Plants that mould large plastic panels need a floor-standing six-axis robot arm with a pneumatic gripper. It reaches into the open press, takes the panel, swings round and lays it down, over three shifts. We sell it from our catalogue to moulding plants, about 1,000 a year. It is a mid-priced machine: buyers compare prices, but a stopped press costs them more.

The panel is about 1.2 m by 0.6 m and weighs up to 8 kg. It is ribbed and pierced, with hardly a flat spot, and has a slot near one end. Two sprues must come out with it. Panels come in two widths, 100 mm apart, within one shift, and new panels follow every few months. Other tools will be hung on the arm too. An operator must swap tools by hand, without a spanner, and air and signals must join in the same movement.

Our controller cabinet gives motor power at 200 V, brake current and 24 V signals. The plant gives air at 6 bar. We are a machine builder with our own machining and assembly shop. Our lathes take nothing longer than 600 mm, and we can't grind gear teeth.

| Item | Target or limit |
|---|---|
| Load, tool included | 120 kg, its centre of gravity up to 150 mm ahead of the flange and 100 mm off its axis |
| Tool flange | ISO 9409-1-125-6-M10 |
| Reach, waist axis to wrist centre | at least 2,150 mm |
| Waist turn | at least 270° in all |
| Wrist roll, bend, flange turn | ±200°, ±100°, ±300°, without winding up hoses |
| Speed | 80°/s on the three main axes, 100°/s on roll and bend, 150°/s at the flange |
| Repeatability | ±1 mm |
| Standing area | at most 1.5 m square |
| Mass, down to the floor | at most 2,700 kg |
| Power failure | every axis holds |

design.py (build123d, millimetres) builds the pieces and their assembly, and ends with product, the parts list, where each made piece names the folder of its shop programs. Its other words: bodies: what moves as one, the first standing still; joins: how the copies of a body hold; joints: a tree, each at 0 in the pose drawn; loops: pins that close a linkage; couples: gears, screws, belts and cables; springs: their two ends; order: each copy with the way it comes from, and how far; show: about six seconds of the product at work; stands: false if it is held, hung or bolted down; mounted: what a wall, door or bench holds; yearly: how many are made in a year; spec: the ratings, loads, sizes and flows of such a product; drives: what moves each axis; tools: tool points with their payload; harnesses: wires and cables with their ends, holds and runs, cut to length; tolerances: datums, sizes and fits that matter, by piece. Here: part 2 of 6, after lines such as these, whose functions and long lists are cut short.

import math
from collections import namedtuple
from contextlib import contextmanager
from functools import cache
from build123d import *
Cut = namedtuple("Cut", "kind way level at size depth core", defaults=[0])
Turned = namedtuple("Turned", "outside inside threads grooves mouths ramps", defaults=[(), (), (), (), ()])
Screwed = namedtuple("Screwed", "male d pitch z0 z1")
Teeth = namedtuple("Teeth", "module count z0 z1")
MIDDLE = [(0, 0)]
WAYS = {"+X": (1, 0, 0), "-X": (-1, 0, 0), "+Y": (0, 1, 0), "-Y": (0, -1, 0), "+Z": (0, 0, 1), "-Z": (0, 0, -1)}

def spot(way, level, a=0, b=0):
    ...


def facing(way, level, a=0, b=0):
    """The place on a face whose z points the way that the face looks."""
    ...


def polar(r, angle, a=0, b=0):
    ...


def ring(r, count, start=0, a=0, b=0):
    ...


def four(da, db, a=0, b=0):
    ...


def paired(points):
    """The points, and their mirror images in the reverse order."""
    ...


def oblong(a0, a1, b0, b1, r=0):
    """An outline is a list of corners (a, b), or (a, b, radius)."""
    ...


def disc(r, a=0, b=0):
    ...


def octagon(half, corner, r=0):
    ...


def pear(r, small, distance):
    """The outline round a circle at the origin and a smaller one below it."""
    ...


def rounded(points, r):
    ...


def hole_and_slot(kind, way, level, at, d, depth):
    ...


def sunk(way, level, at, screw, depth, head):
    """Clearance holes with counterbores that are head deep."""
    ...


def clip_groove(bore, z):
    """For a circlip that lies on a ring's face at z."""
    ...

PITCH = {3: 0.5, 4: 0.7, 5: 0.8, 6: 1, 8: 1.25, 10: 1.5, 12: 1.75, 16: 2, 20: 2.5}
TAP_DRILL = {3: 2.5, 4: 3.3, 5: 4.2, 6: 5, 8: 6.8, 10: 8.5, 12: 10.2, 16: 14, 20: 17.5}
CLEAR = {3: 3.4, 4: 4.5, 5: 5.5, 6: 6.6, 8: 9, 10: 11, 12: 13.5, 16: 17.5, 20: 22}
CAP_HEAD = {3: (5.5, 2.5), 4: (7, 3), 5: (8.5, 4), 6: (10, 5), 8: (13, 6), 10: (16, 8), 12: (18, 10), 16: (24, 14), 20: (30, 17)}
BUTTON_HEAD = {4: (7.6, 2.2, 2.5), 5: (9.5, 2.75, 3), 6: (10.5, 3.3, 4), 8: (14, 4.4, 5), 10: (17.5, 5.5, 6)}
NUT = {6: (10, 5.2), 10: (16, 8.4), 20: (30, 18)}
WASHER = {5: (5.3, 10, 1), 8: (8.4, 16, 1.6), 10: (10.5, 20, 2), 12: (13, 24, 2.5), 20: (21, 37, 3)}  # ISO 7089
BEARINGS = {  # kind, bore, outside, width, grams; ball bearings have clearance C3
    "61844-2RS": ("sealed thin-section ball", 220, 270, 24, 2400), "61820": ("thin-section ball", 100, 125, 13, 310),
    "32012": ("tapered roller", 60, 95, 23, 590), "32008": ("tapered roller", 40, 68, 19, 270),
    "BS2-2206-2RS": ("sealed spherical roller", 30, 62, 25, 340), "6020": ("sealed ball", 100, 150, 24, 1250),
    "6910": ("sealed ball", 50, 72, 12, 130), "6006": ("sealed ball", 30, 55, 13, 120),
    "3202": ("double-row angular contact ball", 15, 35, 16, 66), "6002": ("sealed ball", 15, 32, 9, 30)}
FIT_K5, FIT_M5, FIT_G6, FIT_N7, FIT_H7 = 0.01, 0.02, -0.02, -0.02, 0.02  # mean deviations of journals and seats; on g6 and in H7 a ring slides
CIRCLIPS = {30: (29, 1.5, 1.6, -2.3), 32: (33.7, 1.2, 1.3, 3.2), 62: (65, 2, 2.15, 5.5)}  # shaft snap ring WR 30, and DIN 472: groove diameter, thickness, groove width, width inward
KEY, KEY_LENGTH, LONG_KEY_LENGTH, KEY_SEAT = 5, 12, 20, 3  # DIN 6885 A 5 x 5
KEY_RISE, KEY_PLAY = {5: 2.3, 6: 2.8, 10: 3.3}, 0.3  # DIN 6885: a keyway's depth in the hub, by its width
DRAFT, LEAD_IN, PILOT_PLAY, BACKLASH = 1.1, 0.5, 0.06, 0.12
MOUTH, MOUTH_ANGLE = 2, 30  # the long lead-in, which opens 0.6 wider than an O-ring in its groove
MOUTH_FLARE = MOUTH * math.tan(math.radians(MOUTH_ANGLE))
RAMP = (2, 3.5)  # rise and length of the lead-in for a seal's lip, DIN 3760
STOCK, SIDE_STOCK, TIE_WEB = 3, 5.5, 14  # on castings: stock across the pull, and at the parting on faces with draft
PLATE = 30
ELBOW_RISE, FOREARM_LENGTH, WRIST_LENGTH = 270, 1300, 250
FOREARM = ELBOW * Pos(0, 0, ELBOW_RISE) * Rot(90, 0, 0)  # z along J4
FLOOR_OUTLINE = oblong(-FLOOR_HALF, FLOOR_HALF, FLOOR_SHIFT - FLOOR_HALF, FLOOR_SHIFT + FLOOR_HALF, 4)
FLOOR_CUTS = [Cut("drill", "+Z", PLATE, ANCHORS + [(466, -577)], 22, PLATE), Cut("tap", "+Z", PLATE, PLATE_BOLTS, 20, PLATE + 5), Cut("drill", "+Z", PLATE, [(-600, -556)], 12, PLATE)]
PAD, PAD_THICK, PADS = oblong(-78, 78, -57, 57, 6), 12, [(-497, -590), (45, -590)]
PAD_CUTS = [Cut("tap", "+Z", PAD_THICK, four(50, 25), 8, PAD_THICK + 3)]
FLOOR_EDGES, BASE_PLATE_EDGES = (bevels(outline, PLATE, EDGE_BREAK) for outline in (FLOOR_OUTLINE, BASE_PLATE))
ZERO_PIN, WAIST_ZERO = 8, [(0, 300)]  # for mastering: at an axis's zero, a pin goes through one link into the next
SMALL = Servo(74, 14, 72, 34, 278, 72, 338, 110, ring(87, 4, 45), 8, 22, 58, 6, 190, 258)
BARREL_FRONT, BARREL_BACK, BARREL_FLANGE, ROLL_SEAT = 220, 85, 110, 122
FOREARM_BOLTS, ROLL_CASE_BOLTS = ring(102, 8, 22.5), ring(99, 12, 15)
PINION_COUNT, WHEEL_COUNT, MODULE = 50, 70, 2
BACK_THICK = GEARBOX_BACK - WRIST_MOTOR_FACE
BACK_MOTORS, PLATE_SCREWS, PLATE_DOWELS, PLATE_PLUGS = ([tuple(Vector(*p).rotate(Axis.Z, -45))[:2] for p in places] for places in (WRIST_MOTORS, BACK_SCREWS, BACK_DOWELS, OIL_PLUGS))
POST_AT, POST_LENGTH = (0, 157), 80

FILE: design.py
BACK_PLATE_CUTS = [Cut("seat", "+Z", BACK_THICK, BACK_MOTORS, SMALL.spigot, BACK_THICK + 0.5, 104), Cut("seat", "+Z", BACK_THICK, MIDDLE, 32 + FIT_N7, 9), Cut("bore", "+Z", BACK_THICK - 9, MIDDLE, 27, 2),
                   *hole_and_slot("seat", "+Z", BACK_THICK, PLATE_DOWELS, 8, 13), Cut("mouth", "-Z", 0, BACK_MOTORS, SMALL.spigot, MOUTH),
                   Cut("tap", "+Z", BACK_THICK, [(a + da, b + db) for a, b in BACK_MOTORS for da, db in SMALL.bolts] + PLATE_PLUGS, SMALL.bolt, BACK_THICK + 3),
                   Cut("tap", "+Z", BACK_THICK, [POST_AT], 10, BACK_THICK + 3), Cut("tap", "+Z", BACK_THICK, [(150, -16), (150, 16)], 6, 10),
                   Cut("drill", "+Z", BACK_THICK, PLATE_SCREWS, CLEAR[8], BACK_THICK)]
PLANE = {"J4": (42, 58), "J5": (22, 38), "J6": (-8, 8)}
ROLL_PINION_TEETH, BEND_PINION_TEETH, TWIST_PINION_TEETH = (Teeth(MODULE, PINION_COUNT, *z) for z in PLANE.values())
ROLL_WHEEL_TEETH, BEND_WHEEL_TEETH, TWIST_WHEEL_TEETH = (Teeth(MODULE, WHEEL_COUNT, *z) for z in PLANE.values())
PINION_TIP, WHEEL_TIP = MODULE * (PINION_COUNT + 2), MODULE * (WHEEL_COUNT + 2)
ROLL_PINION, BEND_PINION, TWIST_PINION = (Turned([-34, (40, z0), (PINION_TIP, z1)], [-34, (SMALL.shaft, z1)]) for z0, z1 in PLANE.values())
PINION_CUTS = [Cut("tap", "-X", -20, [(0, -22)], 6, 12)]
ROLL_WHEEL_SCREWS = ring(37, 6)
ROLL_WHEEL = Turned([42, (WHEEL_TIP, 58), (90, 85), (60 - PILOT_PLAY, 89)], [42, (55 + FIT_N7, 55), (47, 64), (42, 89)])
ROLL_WHEEL_CUTS = sunk("-Z", 42, ROLL_WHEEL_SCREWS, 6, 43, 8)
BEND_WHEEL, BEND_WHEEL_CUTS = Turned([10, (50, 22), (WHEEL_TIP, 38)], [10, (30, 38)]), [Cut("tap", "-X", -25, [(0, 16)], 5, 13)]
THRUST_OUTSIDE, THRUST_CAGE, THRUST_WASHER = 28, 2, 2.75  # a needle cage AXK 1528 rolls between two hardened and ground washers LS 1528
THRUST_WIDTH, THRUST_SEAT, END_FLOAT = THRUST_CAGE + 2 * THRUST_WASHER, 2, 0.1
TWIST_WHEEL, TWIST_WHEEL_CUTS = Turned([-23, (30, -8), (WHEEL_TIP, 8)], [-23, (15, THRUST_SEAT), (THRUST_OUTSIDE + 4, 8)]), [Cut("tap", "-X", -15, [(0, -15)], 5, 10)]

# ---- J4: hollow strain wave reducer, roll tube and the two shafts inside it
ROLL_RATIO, ROLL_FACE, NOSE, COLLAR_BACK, COLLAR_FRONT = 100, 185, 1040, 1094, 1110
ROLL_CASE = Turned([100, (214, ROLL_SEAT), (178 - PILOT_PLAY, 172)], [100, (90.2, 130), (150.2, 147.9), (164.2, 164.1), (150.2, 172)])
ROLL_OUTPUT = Turned([131, (150, 148), (164, 164), (150 - PILOT_PLAY, ROLL_FACE)], [131, (90.2, 135.9), (106.2, 150.1), (90.2, 171), (70, ROLL_FACE)])
ROLL_INPUT = Turned([85, (90, 136), (106, 150), (90, 170)], [85, (60, 170)])
ROLL_BOLTS, NECK_BOLTS = ring(63, 8, 22.5), ring(39, 8, 22.5)
FORK_BOLTS, FORK_BOLT_LENGTH = four(15, 56) + four(36, 56), 110  # from the throat through the fork into the steel collar; at 28 kN each, friction holds 2080 N m, and the washers press 130 MPa
FORK_WEBS = four(25.5, 56)  # a third counterbore joins the washer seats of each pair
ROLL_OUTPUT_CUTS, ROLL_INPUT_CUTS = [Cut("tap", "+Z", ROLL_FACE, ROLL_BOLTS, 10, 22)], [Cut("tap", "-Z", 85, ROLL_WHEEL_SCREWS, 6, 14)]
ROLL_TUBE, ROLL_WALL, ROLL_ENDS = 100, 8, (230, 965)
# Flange and stub are welded on over a mandrel through both bores, and the shaft is stress-relieved. It is too long for lathe and mill, so both faces and pilot seats
# are then ground in line from WELD_STOCK, with the tube in steadies, and the holes drilled in jigs that sit in these seats. Journal and seal land are on the neck.
NOSE_BEARING, WELD_STOCK = NOSE - 36, 0.3
ROLL_FLANGE = Turned([ROLL_FACE - 5, (162, ROLL_FACE + 18), (ROLL_TUBE, ROLL_ENDS[0]), (83.6, ROLL_ENDS[0] + 15)], [ROLL_FACE - 5, (150, ROLL_FACE), (56, ROLL_ENDS[0] + 15)])
ROLL_FLANGE_CUTS = [Cut("drill", "-Z", ROLL_FACE, ROLL_BOLTS, CLEAR[10], 18)]
ROLL_STUB = Turned([ROLL_ENDS[1] - 15, (83.6, ROLL_ENDS[1]), (ROLL_TUBE, 990), (110, NOSE_BEARING)], [ROLL_ENDS[1] - 15, (56, NOSE_BEARING - 6), (60, NOSE_BEARING)])
ROLL_STUB_CUTS = [Cut("tap", "+Z", NOSE_BEARING, NECK_BOLTS, 10, 18)]
NECK = Turned([NOSE_BEARING - 5, (60 - PILOT_PLAY, NOSE_BEARING), (100 + FIT_M5, NOSE_BEARING + 24.1), (110, COLLAR_BACK), (55 - PILOT_PLAY, COLLAR_BACK + 3)],
              [NOSE_BEARING - 5, (42, COLLAR_BACK - 6), (47, COLLAR_BACK + 3)])
NOSE_RING = Turned([NOSE - 11, (150.1, NOSE)], [NOSE - 11, (130, NOSE - 3), (112, NOSE)])  # it carries the seal; the bearing floats 1 each way behind it
ZERO_MARK = 3  # on J4 and J6 two such dimples stand side by side at zero
NECK_MARK = [Cut("drill", "-Y", -55, [(0, NOSE + 6)], ZERO_MARK, 1)]
NECK_CUTS = [Cut("drill", "+Z", COLLAR_BACK, NECK_BOLTS, CLEAR[10], COLLAR_BACK - NOSE_BEARING)]
COLLAR, COLLAR_THICK = octagon(66, 17, 12), COLLAR_FRONT - COLLAR_BACK
COLLAR_DOWELS, COLLAR_KEEPERS = [(0, -57), (0, 57)], [(-32, 0), (32, 0)]
COLLAR_CUTS = [Cut("seat", "+Z", COLLAR_THICK, MIDDLE, 55 + FIT_N7, COLLAR_THICK + 0.5), Cut("drill", "+Z", COLLAR_THICK, NECK_BOLTS, CLEAR[10], COLLAR_THICK),
               Cut("ream", "+Z", COLLAR_THICK, COLLAR_DOWELS, 10, COLLAR_THICK + 1), Cut("tap", "+Z", COLLAR_THICK, COLLAR_KEEPERS, 4, 10), Cut("tap", "+Z", COLLAR_THICK, FORK_BOLTS, 10, COLLAR_THICK + 3)]
CROSS = -108  # where both shafts' bevels meet their mates, from the wrist centre
APEX = FOREARM_LENGTH + CROSS
Mitre = namedtuple("Mitre", "count width hub web back")
LARGE_MITRE, SMALL_MITRE = Mitre(36, 10, 50, 35.5, 48), Mitre(20, 8, 30, 15, 34)
SHAFT_MITRE = LARGE_MITRE._replace(back=70)
# The collar's bearing alone locates both shafts: the bend shaft by a circlip on each side, its bevel by a spacer, and the twist shaft by a thrust bearing
# on each ground end of the bend shaft. The twist gear is locked on a feeler of END_FLOAT. Both shafts slide in their rear bearings, which no gear touches.
# Both are ground shafting h6, as they are too long to be turned with shoulders
BEND_ENDS, BEND_JOURNAL, NEEDLE_SEAT, NEEDLE_WIDTH = (THRUST_SEAT + THRUST_WIDTH + END_FLOAT, APEX - SMALL_MITRE.back - THRUST_WIDTH), 30, 21, 16
CLIP_GROOVE, CLIP_THICK, CLIP_SLOT = CIRCLIPS[BEND_JOURNAL][:3]
SHAFT_BEARING = COLLAR_FRONT - BEARINGS["6006"][3]
BEND_SHAFT = Turned([BEND_ENDS[0], (BEND_JOURNAL, BEND_ENDS[1])], [BEND_ENDS[0], (NEEDLE_SEAT, BEND_ENDS[0] + NEEDLE_WIDTH), (20, BEND_ENDS[1] - NEEDLE_WIDTH), (NEEDLE_SEAT, BEND_ENDS[1])],
                    grooves=[(CLIP_GROOVE, z, z + CLIP_SLOT) for z in (BEND_WHEEL_TEETH.z1, SHAFT_BEARING - CLIP_SLOT, COLLAR_FRONT)])
TWIST_SHAFT = (15, -34, APEX - 15)  # diameter, from, to
BEND_KEYS, TWIST_KEYS = (31, APEX - 63.5), (-5, APEX - 25)


def key_seats(d, places, length=KEY_LENGTH):
    return [Cut("pocket", "+X", d / 2, oblong(-KEY / 2, KEY / 2, z - length / 2, z + length / 2, KEY / 2), 0, KEY_SEAT) for z in places]


BEND_SHAFT_CUTS, TWIST_SHAFT_CUTS = key_seats(BEND_JOURNAL, BEND_KEYS), key_seats(TWIST_SHAFT[0], TWIST_KEYS)
STEADY_AT, STEADY_RINGS = 600, (5, 19)  # a bush at mid-span lifts the twist shaft's whirling speed from 1400 to 5000 rpm, against 2140 in use
STEADY_BUSH = Turned([0, (19.6, 24)], [0, (TWIST_SHAFT[0] + 0.2, 24)], grooves=[(17.6, z - 1, z + 1) for z in STEADY_RINGS])

# ---- Forearm
FOREARM_FLANGE = BARREL_FRONT + 20  # its bolts are drawn to 40 kN, twice what an emergency stop asks of them; the washers then press 130 MPa
FOREARM_JACKS = ring(108, 2)  # threads to push it off its pilot
FOREARM_SKIN = [(0, BARREL_FRONT - SIDE_STOCK), (118, BARREL_FRONT - SIDE_STOCK), (118, FOREARM_FLANGE + 1, 3), (79, FOREARM_FLANGE + 7, 8), (79, 520, 10), (73, 532, 10),
                (80, 900, 200), (86, 985, 100), (86, NOSE + SIDE_STOCK, 9), (0, NOSE + SIDE_STOCK)]
FOREARM_ROOM = [(0, 130), (62, 134), (62, 1126), (0, 1130)]
SERVICE_LEVEL, SERVICE_PADS = 96, (330, 628)
SERVICE_SCREWS = [(x, z) for z in SERVICE_PADS for x in (-16, 16)]
FOREARM_CUTS = [Cut("face", "-Z", BARREL_FRONT, MIDDLE, 240, SIDE_STOCK, 110), Cut("seat", "-Z", BARREL_FRONT, MIDDLE, 180, 6, 116),
                Cut("face", "+Z", NOSE, MIDDLE, 176, SIDE_STOCK, 110), Cut("seat", "+Z", NOSE, MIDDLE, 150 + FIT_H7, NOSE - NOSE_BEARING + 1, 116),
                Cut("drill", "-X", -86, [(0, NOSE - 8)], ZERO_MARK, 1),
                Cut("face", "+Y", SERVICE_LEVEL, [(0, z) for z in SERVICE_PADS], (62, 50), 4), Cut("tap", "+Y", SERVICE_LEVEL, SERVICE_SCREWS, 8, 17),
                *[Cut("pocket", way, sign * level, oblong(a0, a1, FOREARM_FLANGE, FOREARM_FLANGE + 22, 10), 0, depth, 14)  # seats for the bolts' washers
                  for sign, way in ((1, "+Y"), (-1, "-Y")) for level, a0, a1, depth in ((119, -62, 62, 38), (92, 72, 130, 66), (92, -130, -72, 66))],
                Cut("drill", "-Z", BARREL_FRONT, FOREARM_BOLTS, CLEAR[12], 20), Cut("tap", "-Z", BARREL_FRONT, FOREARM_JACKS, 8, 28)]
PILOT_RING = Turned([BARREL_FRONT - 8.2, (179.88, BARREL_FRONT + 5.8)], [BARREL_FRONT - 8.2, (166, BARREL_FRONT + 5.8)])  # shut in between both flanges

# ---- Fork, about the wrist centre: x along J5, z forward
FORK_ROOT, FORK_GAP, BODY_HALF = COLLAR_FRONT - FOREARM_LENGTH, 47, 45
DEEP_FACE, DEEP_TOP, FLAT_FACE, TRAIN_FLOOR, FLAT_COVER_THICK = 96, 130, -88, -66, 5
DEEP_CHEEK, FLAT_CHEEK, FLAT_COVER = pear(104, 38, -CROSS), pear(82, 39, -CROSS), pear(79, 36, -CROSS)
DEEP_COVER = pear(102.5, 36.5, -CROSS)
FORK_ROWS = [(FORK_ROOT - 6, 66, 68, 24), (-165, 71, 74, 28), (-120, 74, 77, 30), (-40, 74, 70, 30)]  # z, half width on x and on y, corner radius
FORK_THROAT = rounded(paired([(14, -61), (140, -133), (140, 135)]), 8)[::-1]
BEVEL_ROOM = [(-41, -235, 8), (41, -235, 8), (41, CROSS + 41, 40), (-41, CROSS + 41, 40)]  # a wall of 6 shuts it off from the throat
BEVEL_HUB_ROOM = [(-29.5, -235, 8), (29.5, -235, 8), (29.5, CROSS + 29.5, 29), (-29.5, CROSS + 29.5, 29)]
TRAIN_POCKET = pear(47, 29, -CROSS)
DEEP_SCREWS = paired([(44, -95), polar(95, -20), polar(95, 25), polar(95, 68)])
FLAT_SCREWS = paired([(39.5, -92), polar(68, -10), polar(68, 58)])
DEEP_DOWELS, BEND_ZERO = paired([polar(95.5, 2.5)]), [(0, 66)]
# Grease goes from the deep cover's nipple over the J5 reducer to its plug; from the flat cover's nipple along the J6 train, through a drilled way
# and the bevels' room to the plug in the fork's side; and from the wrist body's nipple through the J6 reducer to the plug amid the flange
DEEP_GREASE, FLAT_GREASE, GREASE_WAY, FORK_RELIEF, FORK_RELIEF_FACE, BODY_GREASE = [(30, 66), (16, -124)], (0, 37), (-22, -88), (0, -125), 75, (0, 93)
FLAT_COVER_HOLES = [disc(CLEAR[5] / 2, *p) for p in FLAT_SCREWS] + [disc(CLEAR[ZERO_PIN] / 2, *BEND_ZERO[0])]
FLAT_COVER_CUTS = [Cut("tap", "+Z", FLAT_COVER_THICK, [FLAT_GREASE], 8, FLAT_COVER_THICK + 3)]

# ---- J5 and J6 gearing
BEND_RATIO, TWIST_RATIO = 31, 71
SPACER = Turned([0, (21, 16)], [0, (15.1, 16)])  # the spacers are picked by length to set each mesh
SHAFT_SPACER = Turned(*([COLLAR_FRONT + CLIP_THICK, (d, APEX - SHAFT_MITRE.back)] for d in (37, BEND_JOURNAL + 0.1)))
PINION_JOURNAL = 15 + FIT_K5
BEND_CASE_BOLTS, BODY_BOLTS, JOURNAL_SCREWS, KEEPERS, IDLER_AT = ring(81.5, 10), ring(42, 6), ring(34, 4, 45), [(-22, 0), (22, 0)], (0, CROSS / 2)
BEND_CASE = Turned([52, (150 - PILOT_PLAY, 82), (175, DEEP_FACE)], [52, (112.2, 59.9), (130.2, 84.1), (112.2, DEEP_FACE)])
BEND_OUTPUT = Turned([BODY_HALF - 4, (50 - PILOT_PLAY, BODY_HALF), (112, 60), (130, 84), (112, 92)], [BODY_HALF - 4, (24.2, 92)])
BEND_INPUT = Turned([50, (24, 94), (PINION_JOURNAL, DEEP_TOP - 1)])
LONG_TEETH, CHEEK_TEETH, SHORT_TEETH, IDLER_TEETH = Teeth(MODULE, 25, 105, 118), Teeth(MODULE, 83, 106, 118), Teeth(MODULE, 24, 71, 84), Teeth(MODULE, 30, 70, 81)
LONG_PINION, LONG_KEY = Turned([34, (PINION_JOURNAL, DEEP_FACE), (21, 105), (54, 118)]), 42
SHORT_PINION, SHORT_KEY = Turned([SMALL_MITRE.web, (PINION_JOURNAL, -TRAIN_FLOOR), (21, 71), (52, 84)]), 25
CHEEK_KEY = 107
LONG_PINION_CUTS, SHORT_PINION_CUTS, BEND_INPUT_CUTS = key_seats(PINION_JOURNAL, [LONG_KEY]), key_seats(PINION_JOURNAL, [SHORT_KEY]), key_seats(PINION_JOURNAL, [CHEEK_KEY], LONG_KEY_LENGTH)
CHEEK_GEAR, CHEEK_GEAR_CUTS = Turned([94, (30, 106), (170, 118)], [94, (15 + FIT_H7, 118)]), [Cut("tap", "-X", -15, [(0, 100)], 5, 10)]
IDLER, IDLER_CUTS = Turned([70, (64, 81), (44, 85)], [70, (28, 72), (32 + FIT_N7, 85)]), [clip_groove(32, 81)]
IDLER_PIN = Turned([62, (15 - PILOT_PLAY, -TRAIN_FLOOR), (20, 72), (PINION_JOURNAL, 81)], [62, (8.5, 81)])
JOURNAL = Turned([33, (50 + FIT_K5, 60), (84, -TRAIN_FLOOR)], [33, (31, 50), (35 + FIT_N7, -TRAIN_FLOOR)])
JOURNAL_CUTS = [Cut("drill", "+Z", -TRAIN_FLOOR, JOURNAL_SCREWS, CLEAR[5], 6), Cut("tap", "+Z", -TRAIN_FLOOR, KEEPERS, 4, 10)]
FORK_BOLT_SEAT = FORK_ROOT - COLLAR_THICK + FORK_BOLT_LENGTH - WASHER[10][2]
FORK_CUTS = [
    Cut("face", "+X", DEEP_FACE, [(0, -21)], (210, 252), STOCK), Cut("bore", "+X", DEEP_FACE, MIDDLE, 176, 14, 136), Cut("seat", "+X", 82, MIDDLE, 150, 30.5, 116),
    Cut("seat", "+X", DEEP_FACE, [(0, CROSS)], 35 + FIT_N7, 32), Cut("bore", "+X", 64, [(0, CROSS)], 30, 15),
    Cut("tap", "+X", 82, BEND_CASE_BOLTS, 6, 19), Cut("tap", "+X", DEEP_FACE, DEEP_SCREWS, 5, 13), Cut("tap", "+X", DEEP_FACE, [(y, CROSS) for y, z in KEEPERS], 4, 10),
    Cut("face", "-X", FLAT_FACE, [(0, -32)], (168, 232), STOCK), Cut("pocket", "-X", FLAT_FACE, TRAIN_POCKET, 0, TRAIN_FLOOR - FLAT_FACE),
    Cut("bore", "-X", TRAIN_FLOOR, MIDDLE, 85, 6), Cut("seat", "-X", -60, MIDDLE, 50 + FIT_H7, 14), Cut("seat", "-X", TRAIN_FLOOR, [(0, CROSS)], 35 + FIT_N7, 16),
    Cut("bore", "-X", -50, [(0, CROSS)], 30, 10), Cut("seat", "-X", TRAIN_FLOOR, [IDLER_AT], 15, 4.5), Cut("tap", "-X", TRAIN_FLOOR + 4.5, [IDLER_AT], 8, 17),
    Cut("tap", "-X", -60, JOURNAL_SCREWS, 5, 15), Cut("tap", "-X", TRAIN_FLOOR, [(y, CROSS) for y, z in KEEPERS], 4, 10), Cut("tap", "-X", FLAT_FACE, FLAT_SCREWS, 5, 13),
    Cut("face", "-Z", FORK_ROOT, MIDDLE, (140, 140), 5), Cut("bore", "-Z", FORK_ROOT, MIDDLE, 96, 12),
    Cut("drill", "-Z", FORK_ROOT, FORK_BOLTS, CLEAR[10], FORK_BOLT_SEAT - FORK_ROOT), *hole_and_slot("ream", "-Z", FORK_ROOT, COLLAR_DOWELS, 10, 15),
    Cut("spot", "+Z", FORK_BOLT_SEAT + 22, FORK_BOLTS + FORK_WEBS, 21.5, 22),
    Cut("ream", "+X", DEEP_FACE, DEEP_DOWELS, 5, 9), Cut("ream", "-X", FLAT_FACE, BEND_ZERO, ZERO_PIN, 1 - FORK_GAP - FLAT_FACE), Cut("drill", "-X", TRAIN_FLOOR, [GREASE_WAY], 8, 26),
    Cut("spot", "+Y", FORK_RELIEF_FACE + 3, [FORK_RELIEF], 16, 3), Cut("tap", "+Y", FORK_RELIEF_FACE, [FORK_RELIEF], 8, 10), Cut("drill", "+Y", FORK_RELIEF_FACE, [FORK_RELIEF], 5, 36)]
CAP_SCREWS = ring(25, 3, 90)
DEEP_COVER_CUTS = [Cut("face", "-X", DEEP_FACE, [(0, -21)], (210, 252), STOCK), Cut("face", "+X", DEEP_TOP, [(0, -21)], (210, 252), 2),
                   *hole_and_slot("ream", "-X", DEEP_FACE, DEEP_DOWELS, 5, 8), Cut("tap", "+X", DEEP_TOP, DEEP_GREASE, 8, 12),
                   Cut("seat", "+X", DEEP_TOP, MIDDLE, 32 + FIT_N7, 10), *sunk("+X", DEEP_TOP, DEEP_SCREWS, 5, DEEP_TOP - DEEP_FACE, 5), Cut("tap", "+X", DEEP_TOP, CAP_SCREWS, 4, 11)]
CHEEK_CAP, CHEEK_CAP_THICK, CHEEK_CAP_HOLES = disc(32), 4, [disc(CLEAR[4] / 2, *p) for p in CAP_SCREWS]

# ---- Wrist body and flange, along J6
BODY_FRONT, QUILL_FRONT, TWIST_CASE_FRONT, FLANGE_BACK = 165, 175, 222, 223
BODY_SIDE = [(-42, 0, 12), (42, 0, 12), (42, 140, 12), (-42, 140, 12)]
BODY_BELL = [(0, 96), (36, 98), (44, 116, 10), (80, 148, 6), (80, BODY_FRONT + SIDE_STOCK), (0, BODY_FRONT + SIDE_STOCK)]
TWIST_CASE_BOLTS, FLANGE_BOLTS = ring(71, 10), ring(30, 6, 30)
TOOL_BOLTS, TOOL_DOWEL, TOOL_RECESS = ring(62.5, 6), [(0, 62.5)], 80  # ISO 9409-1-125-6-M10
STAY_FACE, STAY_AT = 82, [(0, 155)]  # for the rotary union's torque arm
STAY_BOSS = oblong(60, STAY_FACE + 2, 143, BODY_FRONT + SIDE_STOCK, 3)
BODY_CUTS = [Cut("face", "+X", BODY_HALF, MIDDLE, 118, STOCK), Cut("seat", "+X", BODY_HALF, MIDDLE, 50, 5), Cut("tap", "+X", BODY_HALF, BODY_BOLTS, 10, 18),
             Cut("face", "-X", -BODY_HALF, MIDDLE, 118, STOCK), Cut("seat", "-X", -BODY_HALF, MIDDLE, 72 + FIT_N7, 12, 54),
             Cut("ream", "-X", 2 - BODY_HALF, BEND_ZERO, ZERO_PIN, 8), Cut("tap", "-X", 2 - BODY_HALF, [BODY_GREASE], 8, 20),
             Cut("face", "+Z", BODY_FRONT, MIDDLE, 174, SIDE_STOCK), Cut("seat", "+Z", BODY_FRONT, MIDDLE, 70, 10, 48), Cut("tap", "+Z", BODY_FRONT, TWIST_CASE_BOLTS, 6, 12),
             Cut("face", "+Y", STAY_FACE, STAY_AT, (40, 40), STOCK), Cut("tap", "+Y", STAY_FACE, STAY_AT, 8, 14)]
QUILL = Turned([50, (46, BODY_FRONT - 8), (70 - PILOT_PLAY, BODY_FRONT), (158, QUILL_FRONT), (120 - PILOT_PLAY, QUILL_FRONT + 3)], [50, (35 + FIT_N7, 66), (25, QUILL_FRONT + 3)])
QUILL_CUTS = [Cut("drill", "+Z", QUILL_FRONT, TWIST_CASE_BOLTS, CLEAR[6], QUILL_FRONT - BODY_FRONT)]
QUILL_MARK, FLANGE_MARK = [Cut("drill", "-X", -79, [(0, QUILL_FRONT - 5)], ZERO_MARK, 1)], [Cut("drill", "-X", -80, [(0, WRIST_LENGTH - 14)], ZERO_MARK, 1)]
TWIST_CASE = Turned([QUILL_FRONT, (159, 206), (130, TWIST_CASE_FRONT)], [QUILL_FRONT, (120, 185.9), (128.2, 202.1), (120, TWIST_CASE_FRONT)])
TWIST_OUTPUT = Turned([QUILL_FRONT + 5, (119.8, 186), (128, 202), (119.8, FLANGE_BACK), (36 - PILOT_PLAY, FLANGE_BACK + 4)], [QUILL_FRONT + 5, (15.2, 212), (5, FLANGE_BACK + 4)])
TWIST_INPUT = Turned([16, (PINION_JOURNAL, 210)])
TWIST_OUTPUT_CUTS = [Cut("tap", "+Z", FLANGE_BACK, FLANGE_BOLTS, 10, 22), Cut("tap", "+Z", FLANGE_BACK + 4, MIDDLE, 8, 10)]
FLANGE = Turned([FLANGE_BACK, (110, WRIST_LENGTH - 19), (160, WRIST_LENGTH)], [FLANGE_BACK, (36, WRIST_LENGTH - 8), (TOOL_RECESS, WRIST_LENGTH)])
FLANGE_CUTS = [*sunk("+Z", WRIST_LENGTH - 8, FLANGE_BOLTS, 10, 19, 10), Cut("tap", "+Z", WRIST_LENGTH, TOOL_BOLTS, 10, 22), Cut("ream", "+Z", WRIST_LENGTH, TOOL_DOWEL, 10, 11)]

# ---- Service plate on the forearm: x across, y back from the elbow, z up from the pads
SERVICE = FOREARM * Rot(-90, 0, 0) * Pos(0, 0, SERVICE_LEVEL)
SERVICE_THICK = 6
SERVICE_PLATE = rounded([(-62, -905), (62, -905), (62, -540), (128, -540), (128, -440), (62, -440), (62, -262), (-62, -262)], 6)
BLOCK_AT, TERMINAL_AT, BLOCK_SCREWS, TERMINAL_SCREWS = -768, -478, [(0, -110), (0, 110)], [(0, -122), (0, 122)]
CANS, BLOCK_PORTS, DRESS_CLAMP = [(14, -26), (14, 30), (14, 86)], [(-40, -104), (-16, -100), (-6, -74)], (102, -490)
CLAMP_SCREWS, SERVICE_CLIP = [(0, -32), (0, 32)], (-52, -300)  # hose clamp and cable clip
SERVICE_HOLES = [disc(CLEAR[8] / 2, x, -z) for x, z in SERVICE_SCREWS] + [disc(16, *DRESS_CLAMP)]
SERVICE_CUTS = [Cut("tap", "+Z", SERVICE_THICK, [(a, b + y) for y, holes in ((BLOCK_AT, BLOCK_SCREWS), (TERMINAL_AT, TERMINAL_SCREWS)) for a, b in holes] + [(DRESS_CLAMP[0] + a, DRESS_CLAMP[1] + b) for a, b in CLAMP_SCREWS] + [SERVICE_CLIP], 6, 9)]
VALVE_SCREWS = [(-61, 19), (59, 19)]
AIR_BLOCK_CUTS = [Cut("tap", "+Z", 44, CANS, 16, 12), Cut("tap", "+X", 14, VALVE_SCREWS, 4, 10)]

# ---- Rotary union with slip ring, from the flange's face
# It lies round the flange, behind the changer. The dress pack ends on its stator, which the wrist body holds, so J6 neither winds nor pulls the loop.
UNION_FLANGE, UNION_BACK, UNION_RADIUS = -14, -72, 116
UNION_ROTOR = Turned([UNION_BACK + 2, (196, -58), (208, -28), (196, UNION_FLANGE), (2 * UNION_RADIUS, 0)], [UNION_BACK + 2, (166, -16), (160.2, 0)])
UNION_STATOR = Turned([UNION_BACK, (2 * UNION_RADIUS, UNION_FLANGE - 1)], [UNION_BACK, (196.2, -58.1), (208.2, -27.9), (196.2, UNION_FLANGE - 1)])
UNION_SCREWS, COUPLER_SCREWS, COUPLER_PORTS = ring(92, 3, 90), [(34, -146), (74, -168)], [(54, -140), (76, -138)]
UNION_TONGUE = oblong(20, 100, -180, -52, 6)  # the coupling stands on its face ports
UNION_CUTS = [Cut("tap", "+Z", 0, UNION_SCREWS, 6, 14), Cut("tap", "+Z", 0, COUPLER_SCREWS, 6, 8)]
STAY_THICK, OUTLET_LENGTH = 8, 44
UNION_STAY = [(STAY_FACE, STAY_AT[0][1] - WRIST_LENGTH - 9), (STAY_FACE + STAY_THICK, STAY_AT[0][1] - WRIST_LENGTH - 9), (STAY_FACE + STAY_THICK, UNION_BACK - 12), (110, UNION_BACK - 6), (110, UNION_BACK), (STAY_FACE, UNION_BACK)]
OUTLET_PLACE = Rot(0, 0, 205) * Pos(UNION_RADIUS, 0, -42) * Rot(0, 115, 0) * Pos(0, 0, OUTLET_LENGTH)

# ---- Tool changer, from the flange's face
CHANGER_THICK, GIB_TOP, SLIDE_TOP, LIP, LEVER_Z, LUG = 20, 46, 47, 36, 29, 136
CHANGER = oblong(-120, 120, -125, 125, 10)
GIB_SCREWS, LEVERS, SLIDE_SCREWS = [(96, y) for y in (-108, 0, 108)], (-82, 82), four(44, 64)
CHANGER_CUTS = [*sunk("+Z", CHANGER_THICK, TOOL_BOLTS, 10, CHANGER_THICK, 11), Cut("bore", "+Z", CHANGER_THICK, MIDDLE, 64, 9), Cut("seat", "-Z", 0, MIDDLE, TOOL_RECESS, 12.2), Cut("ream", "+Z", CHANGER_THICK, TOOL_DOWEL, 10, CHANGER_THICK + 1),
                Cut("tap", "+Z", CHANGER_THICK, paired(GIB_SCREWS), 8, CHANGER_THICK + 3), *sunk("+Z", CHANGER_THICK, UNION_SCREWS, 6, CHANGER_THICK, 7)]
COUPLER_TOP, COUPLER_SEAT, AIR_TAP = 45, 42.5, [(86, -148)]
COUPLER_CUTS = [Cut("tap", "+Z", COUPLER_TOP, AIR_TAP, 10, 10)]

CHANGER_PILOT = Turned([-8, (TOOL_RECESS - PILOT_PLAY, 12)], [-8, (64, 12)])  # shut in between flange and plate
GIB_IN, GIB_OUT, GIB_HALF, GIB_SEAT = 66, 120, 122, GIB_TOP - 9
GIB = oblong(GIB_IN, GIB_OUT, -GIB_HALF, GIB_HALF, 4)
GIB_REBATE = Cut("pocket", "-Z", CHANGER_THICK, oblong(50, 80, -140, 140, 10), 0, LIP - CHANGER_THICK + 0.1)
# A spring catch in the plain gib holds the slide while both levers are open. This gib is fitted turned by 180 degrees.
CATCH_Y, CATCH_THREAD, CATCH_TIP = 54, 18, 44.5  # the lengths are from the gib's outer face
GIB_CUTS = [GIB_REBATE, *sunk("+Z", GIB_TOP, GIB_SCREWS, 8, GIB_TOP - CHANGER_THICK, GIB_TOP - GIB_SEAT),
            Cut("tap", "+X", GIB_OUT, [(-CATCH_Y, LEVER_Z)], 10, 20), Cut("drill", "+X", GIB_OUT, [(-CATCH_Y, LEVER_Z)], CLEAR[5], GIB_OUT - 80)]
# The gib with the levers is a deep bar, bevelled on both edges, with a block at each end and a lug on each block.
CLAMP_TOP, CLAMP_WAIST, LUG_TOP, LUG_IN, CLAMP_BEVEL = 68, 4, 55, 56, 12
CLAMP_GIB = rounded([(GIB_IN, -GIB_HALF), (GIB_OUT, -GIB_HALF), (GIB_OUT, -110, 6), (LUG, -110), (LUG, -LUG_IN), (GIB_OUT, -LUG_IN, 6),
                     (GIB_OUT, LUG_IN, 6), (LUG, LUG_IN), (LUG, 110), (GIB_OUT, 110, 6), (GIB_OUT, GIB_HALF), (GIB_IN, GIB_HALF)], 4)
CLAMP_GIB_CUTS = [GIB_REBATE, Cut("pocket", "+Z", CLAMP_TOP, oblong(GIB_IN - 14, GIB_OUT + 14, -LUG_IN, LUG_IN, 10), 0, CLAMP_WAIST),
                  Cut("pocket", "+Z", CLAMP_TOP, oblong(GIB_OUT, LUG + 14, -140, 140, 10), 0, CLAMP_TOP - LUG_TOP),
                  *[Cut("bevel", "+Z", CLAMP_TOP, edge, 0, CLAMP_BEVEL) for edge in ([(GIB_IN, -GIB_HALF), (GIB_IN, GIB_HALF)], [(GIB_OUT, GIB_HALF), (GIB_OUT, -GIB_HALF)])],
                  *sunk("+Z", CLAMP_TOP, GIB_SCREWS, 8, CLAMP_TOP - CHANGER_THICK, CLAMP_TOP - GIB_SEAT),
                  Cut("drill", "+X", LUG, [(y, LEVER_Z) for y in LEVERS], CLEAR[10], LUG - 105), Cut("tap", "+X", 105, [(y, LEVER_Z) for y in LEVERS], 10, 28)]
SLIDE_HALF, LEVER_DRAW, LEVER_TIP = 79.9, 0.3, 74.68  # the levers' points index the slide in two cones, which lie a little high and so draw it down on the plate
SLIDE = [(6 - SLIDE_HALF, -125, 3), (SLIDE_HALF, -125, 5), (SLIDE_HALF, 115, 5), (-SLIDE_HALF, 115, 5), (-SLIDE_HALF, -100, 5)]  # its ramp pushes the catch's pin back on the way in
COUPLING_FACE, COUPLING_PINS, COUPLING_SCREWS, COUPLING_OUTLET = -165, [(-54, 34), (-23, 34)], [(-35, 34), (-11, 34)], (-52, -153, 46)  # the tool's half, which plugs in as the slide goes home
SLIDE_CUTS = [*[Cut("pocket", "+Z", SLIDE_TOP, oblong(a, a + 30, -145, 135, 10), 0, SLIDE_TOP - LIP) for a in (-95, 65)],
              Cut("drill", "+X", SLIDE_HALF, [(y, LEVER_Z + LEVER_DRAW) for y in LEVERS], 8, 3), Cut("drill", "-X", -SLIDE_HALF, [(CATCH_Y, LEVER_Z)], 7, 6), Cut("tap", "-Y", -125, COUPLING_SCREWS, 6, 15),
              Cut("bore", "+Z", SLIDE_TOP, MIDDLE, 96, 28), Cut("tap", "+Z", SLIDE_TOP, SLIDE_SCREWS, 8, 17)]

# ---- Gripper frame: slotted profile 30 x 30, slot 8
PROFILE, MOUNT_THICK, SLOT_LIP = 30, 6, 2.2
LONG_LEVEL = SLIDE_TOP + MOUNT_THICK + PROFILE  # the front of the long rails
CROSS_LEVEL = LONG_LEVEL + PROFILE
CARRIER_POST, CARRIER_THICK = 10, 8
CARRIER_LEVEL = CROSS_LEVEL + CARRIER_POST
CARRIER_TOP = CARRIER_LEVEL + CARRIER_THICK


def profile_outline(half_side):
    return [tuple(round(v, 3) for v in Vector(*p).rotate(Axis.Z, 90 * k))[:2] for k in range(4) for p in paired(half_side)]


PROFILE_OUTLINE = profile_outline([(14, 15), (4, 15), (4, 15 - SLOT_LIP), (8, 15 - SLOT_LIP), (8, 10), (4.5, 6)])
PROFILE_CORE = ring(3.4, 12)
RIGHT_RAIL, RAIL_PITCH = -18, 136
MIDDLE_RAIL, LEFT_RAIL = RIGHT_RAIL - RAIL_PITCH, RIGHT_RAIL - 2 * RAIL_PITCH
LONG_RAILS = {"Right rail": (RIGHT_RAIL, -585, 602), "Middle rail": (MIDDLE_RAIL, -735, 602), "Left rail": (LEFT_RAIL, 180, 602)}  # x, and from y to y
CROSS_RAILS = {"Top rail": (527, -308, 12), "Swivel rail": (420, -185, 170), "Carrier rail": (220, -310, 85), "Locator rail": (-305, -292, 62), "Bottom rail": (-549, -270, 90)}  # y, and from x to x
CROSSINGS = [(x, y) for x, y0, y1 in LONG_RAILS.values() for y, x0, x1 in CROSS_RAILS.values() if x0 < x < x1 and y0 < y < y1]
CROSS_PLATE, CROSS_PLATE_THICK, CROSS_SCREWS = oblong(-14, 14, -30, 30, 7), 4, [(0, -21), (0, 21)]
CROSS_PLATE_HOLES = [disc(CLEAR[5] / 2, *p) for p in CROSS_SCREWS]
MOUNT, MOUNT_SCREWS = oblong(-168, 64, -140, 140, 8), [(x, y) for x in (RIGHT_RAIL, MIDDLE_RAIL) for y in (-131, 131)]
MOUNT_HOLES = [disc(57)] + [disc(CLEAR[8] / 2, *p) for p in SLIDE_SCREWS] + [disc(3, *p) for p in MOUNT_SCREWS]
POST = Turned([0, (14, CARRIER_POST)], [0, (CLEAR[5], CARRIER_POST)])
GRIPPER_SCREWS, GRIPPER_PORT, PORT_FACE, JAW_STROKE, SLIDE_STROKE = [(-17, 0), (17, 0)], 16, 28, 7, 100
GRIPPERS = {"left": [(-290, 548, 180), (-305, 250, 0), (-303, 192, 180), (-272, 82, 0), (-176, 236, 0)], "right": [(64, 578, 180), (66, 362, 180), (48, 184, 0), (-12, 96, 0)],
            "outer": [(-495, 616, 180), (-495, 428, 180), (-495, 240, 0)]}  # x, y and angle
LEFT_CARRIER = rounded([(-320, 568), (-330, 280), (-330, 165), (-298, 130), (-298, 62), (-246, 62), (-246, 126), (-60, 126), (-60, 158), (-232, 158), (-232, 198), (-40, 198), (-40, 232),
                        (-145, 232), (-150, 256), (-260, 256, 28), (-260, 568)], 6)
RIGHT_CARRIER = rounded([(40, 598), (40, 215), (18, 200), (0, 150), (-38, 118), (-38, 76), (14, 76), (40, 160), (94, 160), (94, 598)], 6)
OUTER_CARRIER = oblong(-520, -456, 220, 636, 6)
LEFT_POSTS, RIGHT_POSTS = [(-268, 527), (-240, 220), (-60, 220)], [(76, 420), (76, 220)]
CYLINDER_AT = 420
CYLINDER_SCREWS, YOKE_SCREWS = four(18, 18, -292, CYLINDER_AT), [(-468, CYLINDER_AT - 38), (-468, CYLINDER_AT + 38)]
CYLINDER_CUTS, YOKE_CUTS = [Cut("tap", "+Z", CARRIER_LEVEL, CYLINDER_SCREWS, 5, 10)], [Cut("tap", "+Z", CARRIER_LEVEL, YOKE_SCREWS, 5, 10)]


def carrier_cuts(grippers, holes):
    return [Cut("tap", "+Z", CARRIER_THICK, [(x + a, y + b) for x, y, angle in grippers for a, b in GRIPPER_SCREWS], 4, CARRIER_THICK + 2), Cut("drill", "+Z", CARRIER_THICK, holes, CLEAR[5], CARRIER_THICK)]


LEFT_CARRIER_CUTS = carrier_cuts(GRIPPERS["left"], LEFT_POSTS + CYLINDER_SCREWS)
RIGHT_CARRIER_CUTS = carrier_cuts(GRIPPERS["right"], RIGHT_POSTS)
OUTER_CARRIER_CUTS = carrier_cuts(GRIPPERS["outer"], YOKE_SCREWS)
# A holder is an arm of slotted profile 20 x 20, slot 5, with a clamp on its end; a round stem stands in the clamp at right angles, and carries the head.
HOLDER, HOLDER_TAIL, HOLDER_NOSE = 20, -42, 62  # its side, and its ends from the screw that holds it on a rail
HOLDER_OUTLINE = profile_outline([(9, 10), (2.5, 10), (2.5, 8.2), (5.7, 8.2), (5.7, 6.9), (2.9, 4.1)])
HOLDER_CORE = ring(2, 12)
HOLDER_CUTS = [Cut("drill", "+Y", HOLDER / 2, MIDDLE, CLEAR[5], HOLDER), Cut("tap", "+Z", HOLDER_NOSE, MIDDLE, 5, 14)]
STEM_D, STEM_PLAY, STEM_LENGTH, STEM_AT, CLAMP_LENGTH, CLAMP_END = 14, 0.05, 100, (-18, 12), 24, -35
STEM_CLAMP = oblong(CLAMP_END, HOLDER / 2, 0, CLAMP_LENGTH, 3)
STEM_CLAMP_CUTS = [Cut("ream", "+Z", HOLDER / 2, [STEM_AT], STEM_D, HOLDER + 1), *sunk("+Y", CLAMP_LENGTH, MIDDLE, 5, CLAMP_LENGTH, 6), Cut("tap", "-X", CLAMP_END, [(STEM_AT[1], 0)], 5, 13)]
STEM = Turned([-STEM_LENGTH, (STEM_D - STEM_PLAY, 0), (8, 12)], (), [Screwed(True, 8, PITCH[8], 2, 12)], [(6.2, 0, 2)])
HEAD_CUTS = [Cut("tap", "-Z", 0, MIDDLE, 8, 15)]
Holder = namedtuple("Holder", "screw angle side level turn")  # side: of the arm, on which the stem stands; level and turn: of the head
HOLDERS = [Holder((-240, -305), 0, 1, 186, 0), Holder((-180, -305), 0, 1, 186, 0), Holder((-70, -305), 0, 1, 196, 55), Holder((21, -305), 0, 1, 186, 0),
           Holder((-192, -549), 192, -1, 211, 0), Holder((39, -549), 180, -1, 176, 0)]
LOCATOR, LOCATOR_HEIGHT = oblong(-23, 23, -20, 20, 5), 30
LOCATOR_CUTS = [Cut("pocket", "+Z", LOCATOR_HEIGHT, oblong(-38, 38, -40, -8, 10), 0, 10), *HEAD_CUTS]
# The swivel's bar passes through a slot in the moulding, and a quarter turn hooks it there.
SWIVEL_AT, SWIVEL_SCREWS, BRACKET_SCREWS = (144, 462), [(114, 445), (174, 445)], [(108, 420), (160, 420)]
BRACKET, BRACKET_THICK = rounded([(106, 360), (182, 370), (182, 452), (97, 452), (97, 400)], 5), 10
BRACKET_CUTS = [Cut("drill", "+Z", BRACKET_THICK, SWIVEL_SCREWS + BRACKET_SCREWS, CLEAR[5], BRACKET_THICK)]
BRACKET_HOLES = [rounded([(x, y), (x + 3, y - 10), (x + 47, y + 8), (x + 44, y + 18)], 4) for x, y in ((106, 394), (114, 377))]
SWIVEL_CUTS = [Cut("tap", "+Z", CROSS_LEVEL, SWIVEL_SCREWS, 5, 12), Cut("tap", "+X", 198, [(452, CROSS_LEVEL - 18)], 5, 6), Cut("tap", "+X", 194, [(420, CROSS_LEVEL - 18)], 5, 6)]
CONTROLLERS, CONTROLLER_LENGTH = [facing(cut.way, cut.level, *cut.at[0]) for cut in SWIVEL_CUTS[1:]], 24
TABLE_TOP, BAR_SCREWS = 26, [(-18, 0), (18, 0)]
TABLE_CUTS = [Cut("tap", "+Z", TABLE_TOP, BAR_SCREWS, 5, 10)]
QUADRANT_RADIUS, QUADRANT_THICK = 50, 5
QUADRANT = [(-QUADRANT_RADIUS, -14, 4), (QUADRANT_RADIUS, -14, 4), (QUADRANT_RADIUS, QUADRANT_RADIUS, QUADRANT_RADIUS), (-QUADRANT_RADIUS, QUADRANT_RADIUS, QUADRANT_RADIUS)]
QUADRANT_HOLES = [[(-38, 14, 3), (6, 14, 3), (6, 38, 3), (-24, 38, 26)], *[disc(CLEAR[5] / 2, *p) for p in BAR_SCREWS], *[disc(2.5, *polar(r, angle)) for r in (28, 40) for angle in (25, 45, 65)]]
BAR_POST = Turned([0, (12, 40)], [0, (CLEAR[5], 40)])
BAR, BAR_THICK, BAR_SEAT = oblong(-40, 40, -14, 12, 5), 14, 7
BAR_CUTS = [*sunk("+Z", BAR_THICK, BAR_SCREWS, 5, BAR_THICK, BAR_THICK - BAR_SEAT), Cut("drill", "+Z", BAR_THICK, [(x, y) for x in (-32, -5, 5, 32) for y in (-7, 5)], 4, BAR_THICK)]
THROTTLE_SCREWS, THROTTLE_PORTS = [(-125, 420), (-45, 420)], (-107, -62)
PORT_PITCH, PORT_RISE = 9, 4
Bank = namedtuple("Bank", "way level at pairs")  # twin push-in ports in a row, one pair for each gripper or valve
Manifold = namedtuple("Manifold", "screw half banks")
MANIFOLDS = {"Air manifold": Manifold((RIGHT_RAIL, 272), 19, {"Right feed": Bank("-Z", 0, (-47, 0), 1), "Right tubes": Bank("+X", 10, (0, 9), 4)}),
             "Left manifold": Manifold((MIDDLE_RAIL, 175), 14, {"Left feed": Bank("-Y", -14, (-6, 9), 1), "Left tubes": Bank("+Z", 18, (-36, 0), 5), "Outer tubes": Bank("-X", -64, (0, 9), 3)}),
             "Bottom manifold": Manifold((RIGHT_RAIL, -500), 11, {"Bottom feed": Bank("+Y", 11, (-47, 9), 1), "Bottom tubes": Bank("+Z", 18, (-37, 0), 2)})}
MANIFOLD_SCREWS = [manifold.screw for manifold in MANIFOLDS.values()]
# Parallel grippers: a pinion in the guide meshes with a rack on each jaw, so both close together
GRIPPER_TOP, HEAD_TOP, HEAD_HALF, JAW_IN, JAW_OUT = 62, 40, 17, 8, 18
TIP_LEVEL, TIP_AT, SHORT_FINGER = 102, 10.5, 24
TIPS_BY_PORTS = (3, 5, 7)  # these grippers wear the rubber tip on the finger above their ports
BOX, BOX_HEIGHT, LID_HEIGHT = (-190, -4, -146, 52), 52, 14
BOX_SCREWS = [(x, y) for x in (RIGHT_RAIL, MIDDLE_RAIL) for y in (-118, 24)]
LID_SCREWS, ISLAND_SCREWS = four(86, 92, -97, -47), [(-95, -128), (-95, 34)]
BOX_CUTS = [Cut("tap", "+Z", BOX_HEIGHT, LID_SCREWS, 4, 14), Cut("tap", "+Z", 8, ISLAND_SCREWS, 4, 8)]
DUCT, DUCT_SCREWS = (-196, 370), (-150, 100, 330)
DUCT_LINE, DUCT_LEVEL = MIDDLE_RAIL - 54, LONG_LEVEL - 20  # where the leads lie in it
SWITCH, SWITCH_RISE, SWITCH_LEAD = oblong(-3, 3, -18, 4, 1), 5, 2.6  # the cylinders come with their magnetic switches, whose leads leave square to the face
GRIPPER_HALF, SWITCH_AT, SWITCH_SIDES = 11, (-9.5, 40), "-+++-++--++-+-"  # a gripper's switch lies inside its body: the side that the lead leaves by, on each in turn
SLIDE_SWITCHES = [facing("-Y", CYLINDER_AT - 46, x, CARRIER_LEVEL - 17) * Rot(0, 0, 90) for x in (-325, -325 + SLIDE_STROKE)]
SWIVEL_SWITCHES = [facing("-Z", CROSS_LEVEL - 36, x, 470) for x in (130, 178)]
HUB, HUB_HEIGHT, HUB_SCREWS = (-345, -235), 56, (-353, -227)


# ---- Features
def corners(outline):
    """For each corner: where its arc starts, the arc's middle, where it ends, and its radius (negative if it turns right)."""
    arcs = []
    for before, here, after in zip(outline[-1:] + outline[:-1], outline, outline[1:] + outline[:1]):
        p, r = Vector(*here[:2]), here[2] if len(here) == 3 else 0
        back, on = (Vector(*before[:2]) - p).normalized(), (Vector(*after[:2]) - p).normalized()
        half = math.acos(back.dot(on)) / 2
        reach = r / math.tan(half)
        arcs.append((p + back * reach, p + (back + on).normalized() * (r / math.sin(half) - r), p + on * reach, math.copysign(r, on.cross(back).Z)))
    return arcs


def sketch(outline, axis="Z", level=0):
    arcs = corners(outline)
    with BuildSketch({"X": Plane.YZ.offset(level), "Y": Plane.XZ.offset(-level), "Z": Plane.XY.offset(level)}[axis]) as drawn:
        with BuildLine():
            for (start, middle, end, r), following in zip(arcs, arcs[1:] + arcs[:1]):
                if r:
                    ThreePointArc(start, middle, end)
                if (following[0] - end).length > 1e-4:
                    Line(end, following[0])
        make_face()
    return drawn.sketch


def prism(outline, lo, hi, axis="Z", mode=Mode.ADD):
    return extrude(sketch(outline, axis, lo), hi - lo, dir=WAYS["+" + axis], mode=mode)


def spun(profile, mode=Mode.ADD):
    """An outline of (radius, z), turned about z."""
    return revolve(sketch(profile, "Y"), Axis.Z, mode=mode)


def peg(d, way, level, length, at=MIDDLE, mode=Mode.ADD):
    with Locations([facing(way, level, *p) for p in at]):
        Cylinder(d / 2, length, align=(Align.CENTER, Align.CENTER, Align.MIN), mode=mode)


def drafted(outline, lo, hi, edge=0, axis="X", parting=0):
    """A body as it leaves the sand: the outline at the parting, drawn in toward both ends, whose edges are rounded."""
    halves = []
    for end in (lo, hi):
        if end != parting:
            way = spot(axis, end - parting).normalized()
            face = sketch(outline, axis, parting).face()
            with BuildPart() as half:
                extrude(face if face.normal_at().dot(way) > 0 else -face, abs(end - parting), taper=DRAFT)
                if edge:
                    fillet(half.faces().sort_by(Axis((0, 0, 0), way))[-1].edges(), edge)
            halves.append(half.part)
    return halves


def lying(profile):
    """A round body along z that lies in the parting x = 0: its ends are drawn in toward both sides."""
    r, levels = max(p[0] for p in profile) + 1, [p[1] for p in profile]
    with BuildPart() as body:
        add(drafted(oblong(-2 * r, 2 * r, min(levels), max(levels)), -r, r))
        spun(profile, Mode.INTERSECT)
    return body.part


def tie_web(place, half):
    """Leaves a web across a core, with two windows for a cable tie; the harness lies on it along y."""
    with BuildPart() as web:
        prism(oblong(-28, 28, -TIE_WEB, 0, 5), -half, half, "X")
        peg(24, "-Z", 0, TIE_WEB, [(-22, 0), (22, 0)], Mode.SUBTRACT)
    add(place * web.part, mode=Mode.SUBTRACT)


def buffer_seats(places):
    """In a core: a flat bed for each buffer."""
    with Locations(places):
        Box(140, 46, 20, align=(Align.CENTER, Align.CENTER, Align.MIN))


def port_bank(bank):
    with Locations(facing(bank.way, bank.level, *bank.at)), GridLocations(PORT_PITCH, PORT_PITCH, bank.pairs, 2):
        Cylinder(3.5, PORT_RISE, align=(Align.CENTER, Align.CENTER, Align.MIN))


def contour(steps, inside=False, teeth=None, mouths=(), ramps=()):
    """The (radius, z) line of turned steps, with a lead-in on each free edge but those of teeth."""
    out = -1 if inside else 1
    line, z, rows = [], steps[0], steps[1:]
    for k, (d, end) in enumerate(rows):
        r = d / 2
        plain = d and not (teeth and d == teeth.module * (teeth.count + 2))
        first, last = (plain and (j in (-1, len(rows)) or out * (d - rows[j][0]) > 3 * LEAD_IN) for j in (k - 1, k + 1))
        rise, length = RAMP if z in ramps else (LEAD_IN, LEAD_IN)
        line += [(r - out * rise, z), (r, z + length)] if first else [(r, z)]
        line += [(r, end - LEAD_IN), (r - out * LEAD_IN, end)] if last else [(r, end)]
        z = end
    if "-Z" in mouths:
        line[:2] = [(line[1][0] + MOUTH_FLARE, steps[0]), (line[1][0], steps[0] + MOUTH)]
    if "+Z" in mouths:
        line[-2:] = [(r, z - MOUTH), (r + MOUTH_FLARE, z)]
    return line


def turn(shape, teeth=None):
    """With teeth, the body inside their rim."""
    outside = contour(shape.outside, teeth=teeth, ramps=shape.ramps)
    inside = contour(shape.inside, True, mouths=shape.mouths) if shape.inside else [(0, outside[0][1]), (0, outside[-1][1])]
    if teeth:
        outside = [(min(r, teeth.module * (teeth.count / 2 - 2)), z) for r, z in outside]
    spun(outside + inside[::-1])
    for d, z0, z1 in shape.grooves:
        spun(oblong(d / 2, max(r for r, z in outside) + 1, z0, z1), Mode.SUBTRACT)


def drill_depth(cut):
    """How deep a hole has its full diameter: taps and reamers need room below their work."""
    return cut.depth + (3 * PITCH[cut.size] if cut.kind == "tap" else 2 if cut.kind == "ream" else 0)


def drill_size(cut):
    return TAP_DRILL[cut.size] if cut.kind == "tap" else cut.size - (0.2 if cut.size <= 13 else 0.5) if cut.kind == "ream" else cut.size


def machine(cuts):
    """face: takes depth of stock off above the level, over a diameter or (width, height); pocket: sinks the outline in at;
    seat: a fitting bore with a lead-in; mouth: its long lead-in; groove: in its wall; bore and spot: flat-bottomed; drill, ream and tap: holes with the drill's point;
    bevel: 45 degrees along a straight edge, with the metal on its right."""
    milled, holes = [], []
    for cut in cuts:
        out = 1 if cut.way[0] == "+" else -1
        if cut.kind == "face":
            milled += [prism(face_outline(cut, *p), cut.level, cut.level + out * cut.depth, cut.way[1], Mode.PRIVATE) for p in cut.at]
        elif cut.kind == "pocket":
            milled.append(prism(cut.at, cut.level, cut.level - out * cut.depth, cut.way[1], Mode.PRIVATE))
        elif cut.kind == "bevel":
            start, end = (spot(cut.way, cut.level, *p) for p in cut.at)
            wedge = prism([(0, -cut.depth), (0, 0), (-cut.depth, 0)], 0, (end - start).length, mode=Mode.PRIVATE)
            milled.append(Plane(start, Vector(WAYS[cut.way]).cross(end - start), end - start).location * wedge)
        else:
            (milled if cut.kind in ("seat", "bore", "spot") else holes).extend(hole_bodies(cut))
    for bodies in (milled, holes):
        if bodies:
            add(bodies, mode=Mode.SUBTRACT)


def machine_slanted(slanted):
    """Holes that are measured from places of their own."""
    add([place * hole for place, cut in slanted for hole in hole_bodies(cut)], mode=Mode.SUBTRACT)


def face_outline(cut, a, b):
    return oblong(a - cut.size[0] / 2, a + cut.size[0] / 2, b - cut.size[1] / 2, b + cut.size[1] / 2) if isinstance(cut.size, tuple) else disc(cut.size / 2, a, b)


def hole_bodies(cut):
    r = cut.size / 2
    wall = [(r + LEAD_IN, 0), (r, -LEAD_IN), (r, -cut.depth)] if cut.kind == "seat" else [(r + MOUTH_FLARE * (cut.kind == "mouth"), 0), (r, -cut.depth)]
    if cut.kind == "tap":
        wall += [(drill_size(cut) / 2, -cut.depth), (drill_size(cut) / 2, -drill_depth(cut))]
    if cut.kind == "ream":
        wall[-1:] = [(r, -drill_depth(cut)), (drill_size(cut) / 2, -drill_depth(cut))]
    tip = 0.3 * drill_size(cut) if cut.kind in ("drill", "tap", "ream") else 0
    hole = spun([(0, 0), *wall, (0, wall[-1][1] - tip)], Mode.PRIVATE)
    return [facing(cut.way, cut.level, *p) * hole for p in cut.at]


def tooth_angle(module, count, r):
    """Half the angle that an involute tooth of 20 degrees takes up at radius r."""
    pitch, pressure = module * count / 2, math.radians(20)
    here = math.acos(min(pitch * math.cos(pressure) / r, 1))
    return math.degrees((math.pi * module / 2 - BACKLASH) / (2 * pitch) + math.tan(pressure) - pressure - math.tan(here) + here)


def hob(teeth):
    """The rim of a spur gear; a tooth stands on +x."""
    m, count = teeth.module, teeth.count
    pitch = m * count / 2
    root, tip = pitch - 1.25 * m, pitch + m
    foot = max(pitch * math.cos(math.radians(20)), root + 0.4 * m)
    flank = [(root, tooth_angle(m, count, foot) + math.degrees(0.1 * m / root))] + [(r, tooth_angle(m, count, r)) for r in (foot, (foot + tip) / 2, tip)]
    rising, falling = [polar(r, -a) for r, a in flank], [polar(r, a) for r, a in flank]
    with BuildLine(mode=Mode.PRIVATE) as tooth:
        Line(*rising[:2])
        ThreePointArc(*rising[1:])
        Line(rising[3], falling[3])
        ThreePointArc(*falling[1:])
        Polyline(falling[1], falling[0], polar(root, 360 / count - flank[0][1]))
    with BuildSketch(Plane.XY.offset(teeth.z0)) as rim:
        add(Face(Wire([edge.rotate(Axis.Z, 360 * k / count) for k in range(count) for edge in tooth.edges()]), [Wire.make_circle(pitch - 2.5 * m)]))
    extrude(rim.sketch, teeth.z1 - teeth.z0, dir=(0, 0, 1))


def keyway(shape, width=KEY):
    """A keyway on +x through a turned hub."""
    prism(oblong(0, shape.inside[1][0] / 2 + KEY_RISE[width], -width / 2, width / 2), shape.inside[0], shape.inside[-1][1], mode=Mode.SUBTRACT)


# ---- Standard parts
def hexagon(across):
    return ring(across / math.sqrt(3), 6)


@cache
def make_cap_screw(d, length):
    head, key = CAP_HEAD[d]
    with BuildPart() as screw:
        spun([(0, -length), (d / 2 - 0.5, -length), (d / 2, 0.5 - length), (d / 2, 0), (head / 2, 0), (head / 2, 0.9 * d), (0.44 * head, d), (0, d)])
        prism(hexagon(key), 0.45 * d, d, mode=Mode.SUBTRACT)
    return screw.part


@cache
def make_button_screw(d, length):
    head, high, key = BUTTON_HEAD[d]
    with BuildPart() as screw:
        spun([(0, -length), (d / 2 - 0.5, -length), (d / 2, 0.5 - length), (d / 2, 0), (head / 2, 0), (head / 2, 0.2 * high), (0.4 * head, 0.65 * high), (0.24 * head, high), (0, high)])
        prism(hexagon(key), 0.4 * high, high, mode=Mode.SUBTRACT)
    return screw.part


@cache
def make_set_screw(d, length):
    with BuildPart() as screw:
        spun([(0, -length), (d / 2 - 0.6, -length), (d / 2, 0.6 - length), (d / 2, 0), (0, 0)])
        prism(hexagon(d / 2), -d / 2, 0, mode=Mode.SUBTRACT)
    return screw.part


@cache
def make_nut(d):
    across, high = NUT[d]
    with BuildPart() as nut:
        prism(hexagon(across), 0, high)
        spun([(d / 2, 0), (across / 2, 0), (across, 0.3 * across), (across / 2, high), (d / 2, high)], Mode.INTERSECT)
    return nut.part


@cache
def make_washer(d):
    bore, outside, thick = WASHER[d]
    with BuildPart() as washer:
        spun(oblong(bore / 2, outside / 2, 0, thick))
    return washer.part


@cache
def make_dowel(d, length):
    with BuildPart() as dowel:
        turn(Turned([0, (d, length)]))
    return dowel.part


@cache
def make_parallel_key(length):
    with BuildPart() as key:
        prism(oblong(-KEY / 2, KEY / 2, -length / 2, length / 2, KEY / 2), -KEY_SEAT, KEY - KEY_SEAT)
    return key.part


def raceway(number, play):
    """The inner ring with its rolling elements, as one band"""
    kind, bore, outside, width, grams = BEARINGS[number]
    rib, track = 0.7 * bore + 0.3 * outside + 2 * play, 0.3 * bore + 0.7 * outside + 2 * play
    return [(rib, width / 4 - play), (track, 3 * width / 4 + play), (rib, width - (0.8 if play else 0))]


@cache
def make_inner_ring(number):
    kind, bore, outside, width, grams = BEARINGS[number]
    with BuildPart() as inner:
        turn(Turned([0, *raceway(number, 0)], [0, (bore, width)]))
    return inner.part


@cache
def make_outer_ring(number):
    kind, bore, outside, width, grams = BEARINGS[number]
    shield = 0.3 * bore + 0.7 * outside
    with BuildPart() as outer:
        turn(Turned([0, (outside, width)], [0, (shield, 0.8), *raceway(number, 0.05), (shield, width)]))
    return outer.part


@cache
def make_lip_seal(bore, outside, width):
    r, rim, wall = bore / 2, outside / 2 + 0.2, (outside - bore) / 8  # lip and rim are oversize, as sold
    with BuildPart() as seal:
        spun([(r - 0.2, 3), (r + 2, 1), (r + wall + 1, width - wall), (rim - wall, width - wall), (rim - wall, 0), (rim - 1, 0), (rim, 1), (rim, width), (r + 1, width)])
    return seal.part


@cache
def make_end_cover(outside, width):
    with BuildPart() as cover:
        turn(Turned([0, (outside + 0.4, width)]))  # oversize, as sold
        peg(outside - 6, "+Z", 2, width, mode=Mode.SUBTRACT)
    return cover.part


@cache
def make_circlip(bore):
    groove, thick, width, band = CIRCLIPS[bore]
    with BuildPart() as clip:
        spun(oblong(*sorted((groove / 2 - band, groove / 2)), 0, thick))
        prism(oblong(0, groove, -bore / 7, bore / 7), 0, thick, mode=Mode.SUBTRACT)
    return clip.part


@cache
def make_o_ring(bore, cord):
    with BuildPart() as seal:
        Torus((bore + cord) / 2, cord / 2)
    return seal.part


# ---- Floor plates and base
@cache
def make_floor_plate():
    with BuildPart() as plate:
        prism(FLOOR_OUTLINE, 0, PLATE)
        machine(FLOOR_CUTS + FLOOR_EDGES)
    return plate.part


@cache
def make_floor_pad():
    with BuildPart() as pad:
        prism(PAD, 0, PAD_THICK)
        machine(PAD_CUTS)
    return pad.part


@cache
def make_floor_anchor():
    with BuildPart() as anchor:
        turn(Turned([-PLATE, (20, 0), (62, 4), (20, 36)]))
        prism(hexagon(32), 4, 24)
    return anchor.part
